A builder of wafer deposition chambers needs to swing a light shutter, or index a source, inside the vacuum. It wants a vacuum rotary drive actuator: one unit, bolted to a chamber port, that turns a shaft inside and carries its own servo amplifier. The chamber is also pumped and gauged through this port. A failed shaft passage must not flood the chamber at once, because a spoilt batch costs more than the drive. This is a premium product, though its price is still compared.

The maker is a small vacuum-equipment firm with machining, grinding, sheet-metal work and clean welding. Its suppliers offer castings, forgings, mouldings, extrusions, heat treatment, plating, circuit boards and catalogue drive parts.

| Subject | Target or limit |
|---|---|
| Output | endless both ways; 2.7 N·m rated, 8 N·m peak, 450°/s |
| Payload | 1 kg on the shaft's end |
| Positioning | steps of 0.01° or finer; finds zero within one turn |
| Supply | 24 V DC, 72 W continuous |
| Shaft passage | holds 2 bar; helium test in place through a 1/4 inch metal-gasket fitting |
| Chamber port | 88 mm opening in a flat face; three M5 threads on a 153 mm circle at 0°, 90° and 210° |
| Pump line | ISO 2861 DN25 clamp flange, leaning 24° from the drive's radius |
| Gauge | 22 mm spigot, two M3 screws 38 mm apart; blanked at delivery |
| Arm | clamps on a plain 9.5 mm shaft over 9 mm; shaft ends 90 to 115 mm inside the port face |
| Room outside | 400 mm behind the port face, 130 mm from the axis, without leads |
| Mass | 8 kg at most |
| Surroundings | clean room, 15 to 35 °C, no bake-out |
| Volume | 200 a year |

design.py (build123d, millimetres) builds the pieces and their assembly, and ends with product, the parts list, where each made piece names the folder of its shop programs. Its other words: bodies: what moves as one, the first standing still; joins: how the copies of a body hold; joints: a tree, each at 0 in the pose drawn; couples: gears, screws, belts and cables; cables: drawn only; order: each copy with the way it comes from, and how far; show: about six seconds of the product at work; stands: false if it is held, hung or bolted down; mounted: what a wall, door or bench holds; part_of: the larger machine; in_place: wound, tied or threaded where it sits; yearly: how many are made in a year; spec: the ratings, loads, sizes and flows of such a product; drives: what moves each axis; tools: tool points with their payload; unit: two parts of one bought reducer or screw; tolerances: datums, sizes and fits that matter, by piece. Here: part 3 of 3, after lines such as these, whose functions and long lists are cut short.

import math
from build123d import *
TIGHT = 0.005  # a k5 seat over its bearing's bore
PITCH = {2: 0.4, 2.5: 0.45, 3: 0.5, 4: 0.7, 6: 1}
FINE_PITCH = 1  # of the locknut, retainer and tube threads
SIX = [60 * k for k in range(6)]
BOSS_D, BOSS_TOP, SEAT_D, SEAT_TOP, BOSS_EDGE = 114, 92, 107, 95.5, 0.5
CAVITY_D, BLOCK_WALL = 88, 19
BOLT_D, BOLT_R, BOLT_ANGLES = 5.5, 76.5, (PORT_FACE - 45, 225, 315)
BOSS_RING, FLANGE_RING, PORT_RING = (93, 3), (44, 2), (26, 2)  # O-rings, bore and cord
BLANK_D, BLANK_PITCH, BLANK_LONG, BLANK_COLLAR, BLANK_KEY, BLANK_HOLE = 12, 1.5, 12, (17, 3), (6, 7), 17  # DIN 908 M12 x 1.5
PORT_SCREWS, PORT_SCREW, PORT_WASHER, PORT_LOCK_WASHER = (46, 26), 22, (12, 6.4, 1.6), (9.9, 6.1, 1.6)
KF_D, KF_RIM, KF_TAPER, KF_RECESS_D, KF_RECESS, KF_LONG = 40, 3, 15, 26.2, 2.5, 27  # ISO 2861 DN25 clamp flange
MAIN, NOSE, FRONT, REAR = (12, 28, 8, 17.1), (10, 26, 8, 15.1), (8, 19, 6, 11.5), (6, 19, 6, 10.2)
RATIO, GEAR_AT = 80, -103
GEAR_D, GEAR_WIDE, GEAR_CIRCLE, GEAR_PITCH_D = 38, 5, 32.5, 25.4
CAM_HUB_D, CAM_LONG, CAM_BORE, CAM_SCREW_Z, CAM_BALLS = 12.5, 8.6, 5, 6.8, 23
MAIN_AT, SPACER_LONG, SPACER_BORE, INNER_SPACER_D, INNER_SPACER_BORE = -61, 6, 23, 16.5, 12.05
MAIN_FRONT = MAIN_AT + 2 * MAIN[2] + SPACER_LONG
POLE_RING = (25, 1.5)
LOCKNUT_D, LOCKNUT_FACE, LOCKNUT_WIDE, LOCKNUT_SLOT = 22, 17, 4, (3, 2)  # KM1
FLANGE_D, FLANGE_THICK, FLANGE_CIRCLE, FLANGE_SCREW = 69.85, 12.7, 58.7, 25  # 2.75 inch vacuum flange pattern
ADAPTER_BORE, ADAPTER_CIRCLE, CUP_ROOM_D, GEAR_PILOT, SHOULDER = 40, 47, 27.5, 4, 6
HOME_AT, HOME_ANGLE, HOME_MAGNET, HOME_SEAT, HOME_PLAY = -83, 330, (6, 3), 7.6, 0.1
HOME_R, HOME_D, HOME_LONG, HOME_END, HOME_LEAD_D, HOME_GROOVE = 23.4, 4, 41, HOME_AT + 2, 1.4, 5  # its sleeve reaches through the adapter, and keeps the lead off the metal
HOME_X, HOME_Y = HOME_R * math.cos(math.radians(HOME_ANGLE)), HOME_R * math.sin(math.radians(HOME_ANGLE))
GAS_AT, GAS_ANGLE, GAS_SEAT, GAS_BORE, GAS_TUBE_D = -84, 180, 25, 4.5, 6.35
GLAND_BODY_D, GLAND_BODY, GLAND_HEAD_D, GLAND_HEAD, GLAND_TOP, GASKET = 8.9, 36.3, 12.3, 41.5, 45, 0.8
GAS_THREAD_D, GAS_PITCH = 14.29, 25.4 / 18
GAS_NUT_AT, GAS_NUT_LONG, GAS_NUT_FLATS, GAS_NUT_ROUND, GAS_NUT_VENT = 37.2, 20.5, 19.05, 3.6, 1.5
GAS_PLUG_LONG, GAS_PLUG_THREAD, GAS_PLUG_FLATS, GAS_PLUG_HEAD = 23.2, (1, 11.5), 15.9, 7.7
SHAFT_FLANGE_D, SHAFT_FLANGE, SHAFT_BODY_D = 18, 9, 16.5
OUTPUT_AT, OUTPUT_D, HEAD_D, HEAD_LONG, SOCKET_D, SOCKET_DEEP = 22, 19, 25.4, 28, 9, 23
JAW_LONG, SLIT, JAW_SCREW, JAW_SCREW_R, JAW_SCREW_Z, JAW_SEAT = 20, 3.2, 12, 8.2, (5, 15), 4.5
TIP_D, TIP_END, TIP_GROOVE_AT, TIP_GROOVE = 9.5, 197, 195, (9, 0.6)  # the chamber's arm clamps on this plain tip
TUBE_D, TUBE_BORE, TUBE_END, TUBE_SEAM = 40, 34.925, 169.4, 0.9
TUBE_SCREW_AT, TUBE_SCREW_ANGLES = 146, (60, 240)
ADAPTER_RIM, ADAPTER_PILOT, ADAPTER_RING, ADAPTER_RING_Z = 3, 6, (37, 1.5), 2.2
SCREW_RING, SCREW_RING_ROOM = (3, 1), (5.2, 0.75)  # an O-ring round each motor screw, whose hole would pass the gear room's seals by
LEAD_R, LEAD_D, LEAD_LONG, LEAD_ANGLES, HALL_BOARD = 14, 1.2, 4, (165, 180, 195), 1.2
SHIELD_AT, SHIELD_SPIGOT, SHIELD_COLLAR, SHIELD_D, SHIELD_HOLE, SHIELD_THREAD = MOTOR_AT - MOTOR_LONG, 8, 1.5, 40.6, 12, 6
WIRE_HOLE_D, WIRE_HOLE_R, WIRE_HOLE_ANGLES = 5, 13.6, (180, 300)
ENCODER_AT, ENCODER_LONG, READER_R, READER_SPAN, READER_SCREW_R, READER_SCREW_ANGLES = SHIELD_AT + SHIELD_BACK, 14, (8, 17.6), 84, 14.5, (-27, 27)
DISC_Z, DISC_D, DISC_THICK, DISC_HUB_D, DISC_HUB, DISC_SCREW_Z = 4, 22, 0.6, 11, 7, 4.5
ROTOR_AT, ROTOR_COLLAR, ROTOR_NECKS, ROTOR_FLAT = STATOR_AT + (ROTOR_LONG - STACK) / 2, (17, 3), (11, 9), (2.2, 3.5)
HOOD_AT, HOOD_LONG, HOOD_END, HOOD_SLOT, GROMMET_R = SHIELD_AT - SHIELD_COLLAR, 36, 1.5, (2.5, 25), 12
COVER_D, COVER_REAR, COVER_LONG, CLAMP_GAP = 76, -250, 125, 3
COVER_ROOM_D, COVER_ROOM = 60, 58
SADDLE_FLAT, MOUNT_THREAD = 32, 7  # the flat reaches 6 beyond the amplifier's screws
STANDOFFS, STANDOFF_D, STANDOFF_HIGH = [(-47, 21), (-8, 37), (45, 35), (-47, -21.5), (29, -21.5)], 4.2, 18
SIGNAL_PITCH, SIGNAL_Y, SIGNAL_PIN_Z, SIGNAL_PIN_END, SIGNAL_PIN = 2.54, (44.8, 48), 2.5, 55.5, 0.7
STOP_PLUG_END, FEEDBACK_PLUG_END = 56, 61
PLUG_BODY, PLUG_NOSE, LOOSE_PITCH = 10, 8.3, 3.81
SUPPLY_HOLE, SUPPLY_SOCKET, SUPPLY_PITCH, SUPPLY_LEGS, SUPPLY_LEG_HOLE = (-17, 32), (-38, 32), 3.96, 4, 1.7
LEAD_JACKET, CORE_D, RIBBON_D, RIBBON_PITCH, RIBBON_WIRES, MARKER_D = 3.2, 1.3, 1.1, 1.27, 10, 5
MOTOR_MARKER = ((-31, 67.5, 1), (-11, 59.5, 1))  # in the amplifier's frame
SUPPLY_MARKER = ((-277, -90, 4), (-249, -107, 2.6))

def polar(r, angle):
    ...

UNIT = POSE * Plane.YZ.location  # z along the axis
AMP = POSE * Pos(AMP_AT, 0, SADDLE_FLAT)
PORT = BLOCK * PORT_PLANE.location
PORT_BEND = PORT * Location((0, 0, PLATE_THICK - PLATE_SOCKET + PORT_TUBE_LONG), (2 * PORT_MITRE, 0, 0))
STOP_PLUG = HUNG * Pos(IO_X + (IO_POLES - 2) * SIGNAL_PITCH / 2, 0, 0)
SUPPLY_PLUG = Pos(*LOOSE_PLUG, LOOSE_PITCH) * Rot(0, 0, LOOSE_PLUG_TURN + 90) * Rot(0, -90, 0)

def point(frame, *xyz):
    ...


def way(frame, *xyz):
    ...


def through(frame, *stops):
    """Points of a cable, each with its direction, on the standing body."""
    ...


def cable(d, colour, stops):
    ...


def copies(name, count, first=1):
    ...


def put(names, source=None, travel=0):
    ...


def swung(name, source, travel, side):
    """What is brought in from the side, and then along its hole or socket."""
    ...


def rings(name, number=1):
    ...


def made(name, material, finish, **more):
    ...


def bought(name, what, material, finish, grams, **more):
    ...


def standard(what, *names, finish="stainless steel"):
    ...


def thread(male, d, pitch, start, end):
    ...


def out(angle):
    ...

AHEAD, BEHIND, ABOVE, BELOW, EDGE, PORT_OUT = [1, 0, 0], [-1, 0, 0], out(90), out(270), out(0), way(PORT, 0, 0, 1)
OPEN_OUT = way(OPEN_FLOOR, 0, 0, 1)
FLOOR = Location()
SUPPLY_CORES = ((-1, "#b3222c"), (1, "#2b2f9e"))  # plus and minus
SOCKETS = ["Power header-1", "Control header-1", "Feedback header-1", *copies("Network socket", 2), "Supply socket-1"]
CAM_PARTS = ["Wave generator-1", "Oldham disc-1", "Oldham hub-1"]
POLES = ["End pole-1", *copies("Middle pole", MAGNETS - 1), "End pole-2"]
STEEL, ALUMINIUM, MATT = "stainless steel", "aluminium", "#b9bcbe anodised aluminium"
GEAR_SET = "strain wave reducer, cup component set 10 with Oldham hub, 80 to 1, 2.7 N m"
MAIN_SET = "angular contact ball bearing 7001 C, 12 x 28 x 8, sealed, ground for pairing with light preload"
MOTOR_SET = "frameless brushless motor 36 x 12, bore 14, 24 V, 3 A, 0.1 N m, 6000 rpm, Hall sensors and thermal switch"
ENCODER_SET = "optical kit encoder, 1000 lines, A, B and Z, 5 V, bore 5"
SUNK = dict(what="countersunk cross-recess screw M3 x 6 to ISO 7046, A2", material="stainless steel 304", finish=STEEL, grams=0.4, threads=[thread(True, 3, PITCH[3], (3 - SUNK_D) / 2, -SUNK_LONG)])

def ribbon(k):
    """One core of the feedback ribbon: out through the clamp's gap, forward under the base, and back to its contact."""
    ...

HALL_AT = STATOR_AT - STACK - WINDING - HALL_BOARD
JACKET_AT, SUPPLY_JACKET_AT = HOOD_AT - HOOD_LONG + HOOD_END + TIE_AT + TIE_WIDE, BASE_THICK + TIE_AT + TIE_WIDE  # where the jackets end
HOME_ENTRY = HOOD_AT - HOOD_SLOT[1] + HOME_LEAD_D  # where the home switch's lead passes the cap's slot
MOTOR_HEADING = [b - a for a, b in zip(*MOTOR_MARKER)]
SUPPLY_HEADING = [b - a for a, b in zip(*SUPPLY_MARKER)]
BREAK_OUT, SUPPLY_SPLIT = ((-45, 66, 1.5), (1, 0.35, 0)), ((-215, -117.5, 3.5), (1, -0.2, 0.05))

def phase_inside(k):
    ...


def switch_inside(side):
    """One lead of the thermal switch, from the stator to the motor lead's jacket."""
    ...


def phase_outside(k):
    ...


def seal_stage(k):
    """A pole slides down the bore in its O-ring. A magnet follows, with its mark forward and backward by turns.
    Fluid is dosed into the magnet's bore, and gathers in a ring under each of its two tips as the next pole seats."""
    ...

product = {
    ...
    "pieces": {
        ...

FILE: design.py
        **made("End shield", "aluminium 6061-T6", ALUMINIUM),
        **made("Encoder cap", "aluminium 6061-T6", "black anodised aluminium"),
        **made("Motor cover", "aluminium 6061-T6", MATT),
        **made("Amplifier saddle", "aluminium 6061-T6", MATT),
        **made("Amplifier base", "aluminium 5052-H32", ALUMINIUM),
        **made("Amplifier lid", "aluminium 5052-H32", "#8f9394 anodised aluminium"),
        **made("Drive board", "FR4", "green"),
        **standard("ISO4762 M6x25", "Flange screw"),
        **standard("ISO4762 M6x22", "Port screw"),
        # Screws up to M4 that have no lock washer are set with thread lock; those in the vacuum with a dot of vacuum epoxy.
        **standard("ISO4762 M2.5x8", "Cup screw", finish="blackened steel"),  # class 12.9, 2.2 kN each
        **standard("ISO4762 M2.5x10", "Spline screw", finish="blackened steel"),  # class 12.9, 2.2 kN each
        **standard("ISO4762 M2.5x8", "Cam screw", "Adapter screw", "Motor screw", "Reader screw"),
        **standard("ISO4762 M4x25", "Clamp screw"),
        **standard("ISO4762 M4x12", "Jaw screw"),  # A4-80, 3 kN each
        **standard("ISO4762 M3x8", "Mount screw"),
        **standard("ISO7045 M2.5x4", "Lid screw"),
        **standard("ISO7045 M3x6", "Board screw"),
        **standard("ISO4026 M4x10", "Cap set screw"),
        **standard("ISO4026 M2x3", "Hub set screw"),
        **standard("ISO7089 M6", "Port washer"),
        **standard("ISO7089 M3", "Mount washer"),
        **standard("STANDOFF M3x18", "Standoff"),
        **standard("MAGNET 6x3", "Home magnet", finish="nickel"),  # its south face looks out
        **bought("Main bearing inner ring", MAIN_SET, "bearing steel", "bright steel", 6),
        **bought("Main bearing outer ring", MAIN_SET, "bearing steel", "bright steel", 15),
        **standard("BEARING 6000", "Nose bearing inner ring", "Nose bearing outer ring"),  # stainless, with vacuum grease
        **standard("BEARING 698", "Front bearing inner ring", "Front bearing outer ring", finish="bright steel"),
        **standard("BEARING 626", "Rear bearing inner ring", "Rear bearing outer ring", finish="bright steel"),
        **{name + " O-ring": {"bought": f"ORING {bore}x{cord}", "material": "rubber FKM", "finish": "black rubber"}
           for name, (bore, cord) in (("Boss", BOSS_RING), ("Flange", FLANGE_RING), ("Port", PORT_RING), ("Pole", POLE_RING), ("Adapter", ADAPTER_RING), ("Screw", SCREW_RING))},
        **bought("Blanking plug", "screw plug DIN908 M12x1.5, stainless, hexagon socket 6", "stainless steel 316", STEEL, 13.4, threads=[thread(True, BLANK_D, BLANK_PITCH, -1.5 * BLANK_PITCH, -BLANK_LONG)]),
        **bought("Blanking seal", "bonded seal M12, 12.7 x 18 x 1.5, stainless with FKM lip", "stainless steel 316", STEEL, 1.2),
        **bought("Shaft key", "parallel key DIN6885 A 3 x 3 x 16, stainless", "stainless steel 316", STEEL, 1.1),
        **bought("Disc spring", "disc spring DIN 2093 C, 25 x 12.2 x 0.7, stainless, 1.6 high when free, 550 N", "stainless spring steel 301", STEEL, 2.05, flexible=True),
        **bought("Home switch", "Hall switch in a sleeve 4 x 41, side-looking, 2 mT, 5 V, open collector, with a three-core lead and plug", "PBT-GF30", "black plastic", 0.9),
        **bought("Tube screw", **SUNK),
        **bought("Shield screw", **SUNK),
        **bought("Port lock washer", "spring lock washer M6, DIN 7980, square section, 6.1 x 9.9 x 1.6", "stainless steel 304", STEEL, 0.5),
        **bought("Lid lock washer", "spring lock washer M2.5, DIN 127 B, 2.6 x 5.1 x 0.6", "stainless steel 304", STEEL, 0.07),
        **bought("Cup dowel", "hardened dowel pin 3 m6 x 8, steel, ISO 8734", "hardened steel, 60 HRC", "bright steel", 0.44),
        **bought("Cam washer", "large washer M2.5, DIN 9021, 2.7 x 8 x 0.8", "stainless steel 304", STEEL, 0.3),
        **bought("Bearing locknut", "bearing locknut KM1, M12 x 1, with thread lock", "steel C45", "bright steel", 6, threads=[thread(False, MAIN[0], FINE_PITCH, 0, LOCKNUT_WIDE)]),
        **bought("Seal magnet", "ring magnet 27.5 x 14 x 3, magnetised along, north face marked, samarium cobalt", "samarium cobalt", "nickel", 11),  # north is its upper face
        **bought("Fluid ring", "magnetic fluid, PFPE base, saturation 30 kA/m, dosed", "ferrofluid, PFPE oil", "black", 0.02),
        **bought("Gas gland", "metal gasket face seal gland, 1/4 inch tube butt weld, 316L", "stainless steel 316", STEEL, 6),
        **bought("Gas nut", "metal gasket face seal female nut, 1/4 inch, 9/16-18, 316", "stainless steel 316", STEEL, 27, threads=[thread(False, GAS_THREAD_D, GAS_PITCH, GAS_NUT_LONG, GLAND_TOP - GAS_NUT_AT)]),
        **bought("Gas gasket", "metal face seal gasket, 1/4 inch, nickel", "nickel", "nickel", 0.6),
        **bought("Gas plug", "metal gasket face seal blanking plug, 1/4 inch, 9/16-18, 316", "stainless steel 316", STEEL, 31, threads=[thread(True, GAS_THREAD_D, GAS_PITCH, *GAS_PLUG_THREAD)]),
        **bought("Circular spline", GEAR_SET, "cast iron", "grey steel", 22),
        **bought("Flexspline", GEAR_SET, "alloy steel", "bright steel", 8, flexible=True),
        **bought("Wave generator", GEAR_SET, "bearing steel", "bright steel", 11.5),
        **bought("Oldham disc", GEAR_SET, "bearing steel", "bright steel", 1.5),
        **bought("Oldham hub", GEAR_SET, "alloy steel", "bright steel", 3.8, threads=[thread(False, 2, PITCH[2], (0, -CAM_HUB_D / 2, CAM_SCREW_Z), (0, -CAM_BORE / 2, CAM_SCREW_Z))]),
        **bought("Lip seal", "rotary shaft seal 7 x 16 x 7, pressure type with one short lip, FKM, 2 bar at 6000 rpm", "rubber FKM", "black rubber", 2.6),
        **bought("Wave washer", "wave spring washer for bearing 626, 18.6 x 15.3 x 0.25, 25 N", "spring steel", "bright steel", 0.17, flexible=True),
        **bought("Shim washer", "shim ring DIN 988, 13 x 19 x 0.2", "spring steel", "bright steel", 0.23),
        **bought("Motor stator", MOTOR_SET, "laminated silicon steel", "steel", 55),
        **bought("Motor windings", MOTOR_SET, "copper, potted", "copper", 7),
        **bought("Hall sensor board", MOTOR_SET, "glass-epoxy board, copper wire", "green", 1.5),
        **bought("Motor rotor", MOTOR_SET, "steel ring with neodymium magnets", "nickel", 24),
        **bought("Encoder reader", ENCODER_SET, "PBT-GF30", "black plastic", 4),
        **bought("Encoder disc", ENCODER_SET, "aluminium 6061-T6", ALUMINIUM, 2, threads=[thread(False, 2, PITCH[2], (0, -DISC_HUB_D / 2, DISC_SCREW_Z), (0, -CAM_BORE / 2, DISC_SCREW_Z))]),

        **bought("Motor grommet", "rubber grommet for a 6 mm hole, 6 x 4, 1.5 mm panel", "rubber", "black rubber", 0.23, flexible=True),
        **bought("Supply grommet", "rubber grommet for a 6 mm hole, 6 x 3.5, 2.7 mm panel", "rubber", "black rubber", 0.3, flexible=True),
        **bought("Cable tie", "cable tie 2.5 x 100, nylon, 80 N", "PA66", "white plastic", 0.1, flexible=True),
        **bought("Power header", "pluggable terminal header MSTB 2,5/6-G-5,08, 6 poles, 5.08 mm, angled, open sides, 30.48 wide, 250 V 12 A", "PA6", "#5c9a4e plastic", 2.6),
        **bought("Motor plug", "screw terminal plug, 4 poles, 5.08 mm, 250 V 12 A", "PA6", "#3f8a52 plastic", 6.5),
        **bought("Supply plug", "screw terminal plug, 2 poles, 3.81 mm, 160 V 8 A", "PA6", "#3f8a52 plastic", 1.8),
        **bought("Control header", "keyed pin header 1x7, 2.54 mm, angled, 4 A", "PA6", "white plastic", 0.8),
        **bought("Feedback header", "keyed pin header 1x10, 2.54 mm, angled, 4 A", "PA6", "white plastic", 1.1),
        **bought("Stop plug", "crimp plug, 2 poles, 2.54 mm, 4 A", "PA6", "black plastic", 0.3),
        **bought("Feedback plug", "crimp plug, 10 poles, 2.54 mm, 4 A", "PA6", "#7a3524 plastic", 2),
        **bought("Network socket", "low keyed header 2x4, 2.54 mm, angled, 14 x 6.8, for a two-row crimp socket, RS-485", "PBT-GF30", "black plastic", 1.2),
        **bought("Supply socket", "keyed power header, 2 poles, 3.96 mm, angled, 10 A", "PA6", "white plastic", 0.7),
        **bought("Supply connector", "crimp power plug, 2 poles, 3.96 mm, 10 A", "PA6", "white plastic", 0.8),
        **bought("Motor lead marker", "heat-shrink cable marker sleeve, 22 long", "PVC", "white plastic", 0.3),
        **bought("Supply lead marker", "heat-shrink cable marker sleeve, 33 long", "PVC", "white plastic", 0.4),
    },
    "bodies": {
        "frame": [],
        "output": ["Seal shaft-1", *copies("Main bearing inner ring", 2), "Inner spacer-1", "Bearing locknut-1", "Home magnet-1", "Output shaft-1", "Shaft key-1", *copies("Jaw screw", 2),
                   "Nose bearing inner ring-1", "End cap-1", "Cap set screw-1", "Flexspline-1", "Cup washer-1", *copies("Cup screw", 4), *copies("Cup dowel", 2)],
        "rotor": ["Rotor shaft-1", "Motor rotor-1", "Front bearing inner ring-1", "Rear bearing inner ring-1", *CAM_PARTS, "Cam washer-1", "Cam screw-1", "Encoder disc-1", *copies("Hub set screw", 2)],
    },
    "joins": [
        ["Port tube-1", "Port plate-1", "weld"], ["Port flange-1", "Port tube-1", "weld"],  # TIG, under argon
        ["Gas gland-1", "Stub collar-1", "weld"], ["Stub collar-1", "Housing-1", "weld"],
        *[[ring, "Seal shaft-1", "press"] for ring in copies("Main bearing inner ring", 2)],  # each to its stop: the shoulder, and the inner spacer
        ["Front bearing inner ring-1", "Rotor shaft-1", "press"], ["Rear bearing inner ring-1", "Rotor shaft-1", "press"],
        *[[dowel, "Seal shaft-1", "press"] for dowel in copies("Cup dowel", 2)],  # m6 in H7
        ["Output shaft-1", "Seal shaft-1", "clamp"],
        ["Lip seal-1", "Motor adapter-1", "press"],  # its rubber case is 0.2 larger when free, and drawn as fitted
        ["Motor rotor-1", "Rotor shaft-1", "glue"], ["Motor stator-1", "Motor housing-1", "glue"],
        ["Home magnet-1", "Seal shaft-1", "glue"], ["Home switch-1", "Housing-1", "glue"],
        ["Boss O-ring-1", "Block-1", "press"],  # stretched on the inner wall of its groove
        ["Motor cover-1", "Motor housing-1", "clamp"], ["Amplifier saddle-1", "Motor housing-1", "clamp"],
        *[[standoff, "Amplifier base-1", "press"] for standoff in copies("Standoff", len(STANDOFFS))],  # self-clinching
        *[[socket, "Drive board-1", "solder"] for socket in SOCKETS],
        ["Motor plug-1", "Power header-1", "press"], ["Stop plug-1", "Control header-1", "press"], ["Feedback plug-1", "Feedback header-1", "press"], ["Supply connector-1", "Supply socket-1", "press"],
    ],
    "joints": [
        {"name": "output", "type": "hinge", "on": "frame", "moves": "output", "at": point(UNIT, 0, 0, MAIN_AT + MAIN[2]), "axis": AHEAD},
        {"name": "rotor", "type": "hinge", "on": "frame", "moves": "rotor", "at": point(UNIT, 0, 0, ROTOR_AT), "axis": AHEAD},
    ],
    "couples": [{"follows": "rotor", "drive": "output", "ratio": -RATIO, "between": ["Wave generator-1", "Flexspline-1"], "unit": True}],
    "drives": [{"joint": "output", "by": ["Motor stator-1", "Motor rotor-1"], "rated": 2.7, "peak": 8, "speed": 450, "brake": False}],  # the gear sets both torques
    "tools": [{"on": "Output shaft-1", "at": point(UNIT, 0, 0, TIP_END), "payload_kg": 1}],
    # Rails: 24 V, 4.5 A at peak, from the host through the supply lead, whose interlock cuts it; 6.3 A fuse on the board.
    #        12 V, 0.2 A, from the board's step-down converter, for the gate drivers and the 5 V regulator.
    #        5 V, 0.15 A, from the board's regulator, for network, encoder, Hall sensors and home switch; from it 3.3 V, 0.05 A, for the controller and the current sensing.
    # Motor: three-phase bridge on the board, power header poles 4 to 6, black motor lead; 1.8 A gives the rated torque, and the limit of 4.5 A the peak.
    #        Each phase has its own enable line and its own shunt, which reads driving and braking current; beyond 6 A either way, comparators shut the bridge down.
    # Thermal switch in the winding: the stop input, control header poles 1 and 2, by a pair in the motor lead; open, it shuts the gate drivers down.
    # Encoder, Hall sensors and home switch: feedback header, by the ribbon; the Hall lead and the home switch's lead join the ribbon at the reader.
    # There is no brake, fan or stop button on the unit.
    "cables": [
        *[phase_inside(k) for k in range(3)], *[switch_inside(side) for side in (-1, 1)],
        cable(1.6, "grey", through(UNIT, ((*polar(WIRE_HOLE_R, WIRE_HOLE_ANGLES[1]), HALL_AT), (0, 0, -1)), ((*polar(WIRE_HOLE_R, WIRE_HOLE_ANGLES[1]), ENCODER_AT - DISC_Z - 1), (0, 0, -1)),
                                   ((*polar(WIRE_HOLE_R, -READER_SPAN / 2), ENCODER_AT - ENCODER_LONG + 3), (*polar(1, 90 - READER_SPAN / 2), -0.3)))),
        cable(HOME_LEAD_D, "grey", through(UNIT, *[((HOME_X, HOME_Y, z), (0, 0, -1)) for z in (HOME_END - HOME_LONG, COVER_REAR + COVER_ROOM - 4)],
                                           ((*polar(HOME_R + 3, -12), HOME_ENTRY + 2), (0.1, 1, -0.8)), ((SHIELD_D / 2 + 1, 0, HOME_ENTRY), (-1, 0, 0)),
                                           ((READER_R[1] - 1, 0, HOME_ENTRY), (-1, 0, 0)), ((READER_R[0] + 3, 0, ENCODER_AT - ENCODER_LONG), (-1, 0, 0.6)))),
        cable(LEAD_JACKET, "black", through(UNIT, ((-GROMMET_R, 0, JACKET_AT), (0, 0, -1)), ((-GROMMET_R, 0, HOOD_AT - HOOD_LONG - 3), (0, 0, -1)))
              + through(AMP, ((-60, 6, 1 - SADDLE_FLAT), (-0.65, 1, 0.1)), ((-71, 33, -25), (-0.15, 1, 0.7)), ((-70.5, 46, -12), (0.3, 0.8, 0.9)), ((-60, 57.5, -2), (1, 0.8, 0.45)), BREAK_OUT,
                        (MOTOR_MARKER[0], MOTOR_HEADING), (MOTOR_MARKER[1], MOTOR_HEADING))),
        *[phase_outside(k) for k in range(3)],
        cable(1.6, "black", through(AMP, (MOTOR_MARKER[1], MOTOR_HEADING)) + through(STOP_PLUG, ((1.27, STOP_PLUG_END - 1.2, -10), (0, -0.1, 1)), ((1.27, STOP_PLUG_END - 1.5, -4.7), (0, 0, 1)))),
        cable(LEAD_D, "#b5502f", through(AMP, BREAK_OUT, ((-32, 69.5, 5), (1, 0.1, 0.7)), ((-21, 65.5, 14), (1, -0.7, 0.3))) + through(STOP_PLUG, ((-1.27, STOP_PLUG_END, -SIGNAL_PIN_Z), (0.8, -1, 0)))),
        *[ribbon(k) for k in range(RIBBON_WIRES)],
        *[cable(CORE_D, colour, through(AMP, ((SUPPLY_HOLE[0], SUPPLY_HOLE[1] + side * 0.75, SUPPLY_JACKET_AT), (0, 0, 1)), ((SUPPLY_SOCKET[0] + 11, SUPPLY_SOCKET[1] + side * SUPPLY_PITCH / 2, STANDOFF_HIGH - 3.5), (-1, 0, 0))))
          for side, colour in SUPPLY_CORES],
        cable(LEAD_JACKET, "black", through(AMP, ((*SUPPLY_HOLE, SUPPLY_JACKET_AT), (0, 0, -1)), ((*SUPPLY_HOLE, -2), (0, 0, -1)), ((-30, 38, -14), (-1, 0.35, 0)), ((-67, 48.5, -14), (-1, 0, 0.1)))
              + through(FLOOR, ((-287, 0, 104), (-1, -0.65, -1)), ((-304, -13, 80), (-0.55, -0.6, -1)), ((-315, -33, 50), (-0.1, -0.7, -1)), ((-310, -52, 28), (0.4, -1, -0.9)), ((-297, -69, 14), (0.85, -1, -0.6)),
                        (SUPPLY_MARKER[0], SUPPLY_HEADING), (SUPPLY_MARKER[1], SUPPLY_HEADING), SUPPLY_SPLIT)),
        *[cable(CORE_D, colour, through(FLOOR, ((SUPPLY_SPLIT[0][0], SUPPLY_SPLIT[0][1], SUPPLY_SPLIT[0][2] + side * 0.75), SUPPLY_SPLIT[1]))
                + through(SUPPLY_PLUG, ((side * LOOSE_PITCH / 2, PLUG_BODY, 0), (0, -1, 0.2)), ((side * LOOSE_PITCH / 2, PLUG_BODY - 3, 0), (0, -1, 0))))
          for side, colour in SUPPLY_CORES],
    ],
    "order": [
        put("Housing-1"),
        {"group": "gas stub", "steps": [put("Gas gland-1"), put("Gas nut-1", out(0), 20), put("Stub collar-1", out(0), 10)]},
        put("@gas stub", out(GAS_ANGLE), 15),
        {"group": "side port", "steps": [put("Port plate-1"), put("Port tube-1", PORT_OUT, 10), put("Port flange-1", PORT_OUT, 10)]},
        {"group": "seal shaft", "steps": [put("Seal shaft-1"), put(copies("Cup dowel", 2), BEHIND, 10), put("Home magnet-1", out(HOME_ANGLE), 5), put(rings("Main"), AHEAD, 108),
                                          put("Inner spacer-1", AHEAD, 100), put("Bearing spacer-1", AHEAD, 100), put(rings("Main", 2), AHEAD, 94), put("Bearing locknut-1", AHEAD, 86)]},
        put("@seal shaft", AHEAD, 110),
        put("Bearing spacer-2", AHEAD, 86),
        *[step for k in range(len(POLES)) for step in seal_stage(k)],
        put("Disc spring-1", AHEAD, 46), put("Seal retainer-1", AHEAD, 46),
        put("Shaft key-1", EDGE, 5), put("Output shaft-1", AHEAD, 25), put(copies("Jaw screw", 2), ABOVE, 35),
        put("Output tube-1", AHEAD, 198), put("Nose carrier-1", AHEAD, 60),  # vacuum grease keeps the stainless threads from galling
        *[put(f"Tube screw-{k + 1}", out(angle), 25) for k, angle in enumerate(TUBE_SCREW_ANGLES)],
        put(rings("Nose"), AHEAD, 42), put("End cap-1", AHEAD, 35), put("Cap set screw-1", EDGE, 35),
        put("Circular spline-1", BEHIND, 20), put(copies("Spline screw", 6), BEHIND, 25),
        put("Flexspline-1", BEHIND, 35), put("Cup washer-1", BEHIND, 35), put(copies("Cup screw", 4), BEHIND, 40),
        {"group": "rotor", "steps": [put("Rotor shaft-1"), put("Motor rotor-1", BEHIND, 66), put(rings("Front"), AHEAD, 34), put(rings("Rear"), BEHIND, 34)]},
        {"group": "shield", "steps": [put("End shield-1"), *[put(name, AHEAD, 12) for name in ("Shim washer-1", *copies("Wave washer", 2))]]},
        {"group": "cap", "steps": [put("Encoder cap-1"), put("Motor grommet-1", BEHIND, 8)]},
        {"group": "motor", "steps": [
            put("Motor housing-1"), put(["Motor stator-1", *copies("Motor windings", 2), "Hall sensor board-1"], BEHIND, 46), put("@rotor", BEHIND, 90), put("@shield", BEHIND, 34),
            put("Shield screw-1", ABOVE, 10), put("Shield screw-2", BELOW, 10),
            put(["Encoder reader-1", "Encoder disc-1"], BEHIND, 16), put(copies("Reader screw", 2), BEHIND, 24), put("Hub set screw-2", ABOVE, 22),
            put(copies("Screw O-ring", 4), AHEAD, 5), put("Motor adapter-1", AHEAD, 22), put(copies("Motor screw", 4), AHEAD, 28), put("Lip seal-1", AHEAD, 20), put("Adapter O-ring-1", AHEAD, 16),
            put(CAM_PARTS, AHEAD, 12), put("Cam washer-1", AHEAD, 5), put("Cam screw-1", AHEAD, 12), put("Hub set screw-1", ABOVE, 28)]},
        put("@motor", BEHIND, 24), put(copies("Adapter screw", 6), BEHIND, 12), swung("Home switch-1", BEHIND, 43, out(HOME_ANGLE)),
        {"put": ["Cable tie-1"], "in_place": "tied"}, put("@cap", BEHIND, 26), put("Shield screw-3", ABOVE, 10), put("Shield screw-4", BELOW, 10),
        *[{"group": f"port screw {k}", "steps": [put(f"Port screw-{k}"), *[put(f"{name}-{k}", way(PORT, 0, 0, -1), PORT_SCREW + 1) for name in ("Port lock washer", "Port washer")]]} for k in range(1, 5)],
        {"group": "block", "steps": [put("Block-1"), put("Flange O-ring-1", BEHIND, 6), put("Boss O-ring-1", AHEAD, 6), put("Port O-ring-1", PORT_OUT, 6), put("@side port", PORT_OUT, 10),
                                     put("Blanking seal-1", OPEN_OUT, 24), put("Blanking plug-1", OPEN_OUT, 34),
                                     *[swung(f"@port screw {k + 1}", PORT_OUT, PORT_SCREW - 2.5, way(PORT, spot.position.X, 0, 0)) for k, spot in enumerate(GridLocations(*PORT_SCREWS, 2, 2).local_locations)]]},
        put("@block", AHEAD, 200), *[swung(f"Flange screw-{k + 1}", BEHIND, FLANGE_SCREW + 2, out(angle)) for k, angle in enumerate(SIX)],
        put("Gas gasket-1", out(GAS_ANGLE), 16), put("Gas plug-1", out(GAS_ANGLE), 16),
        put("Amplifier saddle-1", ABOVE, 30), put("Motor cover-1", BELOW, 30), put(copies("Clamp screw", 4), BELOW, 50),
        {"group": "board", "steps": [put("Drive board-1"), *[put(socket, BELOW, 12) for socket in SOCKETS], swung("Supply connector-1", AHEAD, 9, BELOW)]},
        {"group": "amplifier", "steps": [put("Amplifier base-1"), put(copies("Standoff", len(STANDOFFS)), BELOW, 22), put("Supply grommet-1", BELOW, 8), {"put": ["Cable tie-2"], "in_place": "tied"},
                                         put("@board", ABOVE, 20), put(copies("Board screw", len(STANDOFFS)), ABOVE, 14), put("Amplifier lid-1", ABOVE, 26),
                                         put(copies("Lid lock washer", 2), ABOVE, 26), put(copies("Lid screw", 2), ABOVE, 28)]},
        put("@amplifier", ABOVE, 15), put(copies("Mount washer", 4), ABOVE, 26), put(copies("Mount screw", 4), ABOVE, 32),
        put("Motor plug-1", EDGE, 14), put("Stop plug-1", EDGE, 12), put("Feedback plug-1", EDGE, 12),
        {"put": ["Motor lead marker-1", "Supply lead marker-1"], "in_place": "threaded"}, put("Supply plug-1", [0, 0, 1], 15),
    ],
    "show": [{"move": {"output": 90}, "seconds": 1}, {"move": {"output": 0}, "seconds": 1}, {"move": {"output": 360}, "seconds": 2}, {"move": {"output": 0}, "seconds": 2}],
    # The ring gear's seat runs true to the main bearings' bore, as the gear set asks; the housing's second chucking is in a collet on a step turned with that seat.
    "tolerances": {"Housing": {"general": "ISO 2768-mK", "datums": [[0, FLANGE_CIRCLE / 2, 0], [0, 0, MAIN_FRONT]],
                               "features": [{"at": [0, 0, GEAR_AT - GEAR_PILOT / 2], "d": GEAR_D, "size": "H7", "position": 0.02, "ra": 0.8}]},
                   # The slit clamp is stiff, so its fit is close: the screws' force goes into the grip.
                   "Seal shaft": {"general": "ISO 2768-mK", "datums": [[0, (MAIN[0] + SHAFT_BODY_D) / 4, MAIN_AT], [0, (MAIN[0] + TIGHT) / 2, MAIN_AT + MAIN[2] / 2]],
                                  "features": [{"at": [0, 0, OUTPUT_AT + JAW_LONG], "d": SOCKET_D, "size": "h5"}]},
                   "Output shaft": {"general": "ISO 2768-mK", "features": [{"at": [0, 0, JAW_LONG / 2], "d": SOCKET_D, "size": "H7"}]}},
    "spec": {
        "grams": 7000,
        "volts": 24, "watts": 72, "rpm": 6000,  # of the motor
        "mates": [["Block-1", f"PCD {2 * BOLT_R:g}"]],
        "loads": [{"joint": "output", "newton_metres": 8}, {"in": "Block-1", "bar": 1}],
        # the side port pumps the room round the tube, which the boss opens to the chamber
        "flows": [{"of": "air", "bar": 1, "in": point(UNIT, (CAVITY_D + TUBE_D) / 4, 0, SEAT_TOP - 3), "out": point(PORT_BEND, 0, 0, KF_LONG - 4), "bore": 20}],
    },
}
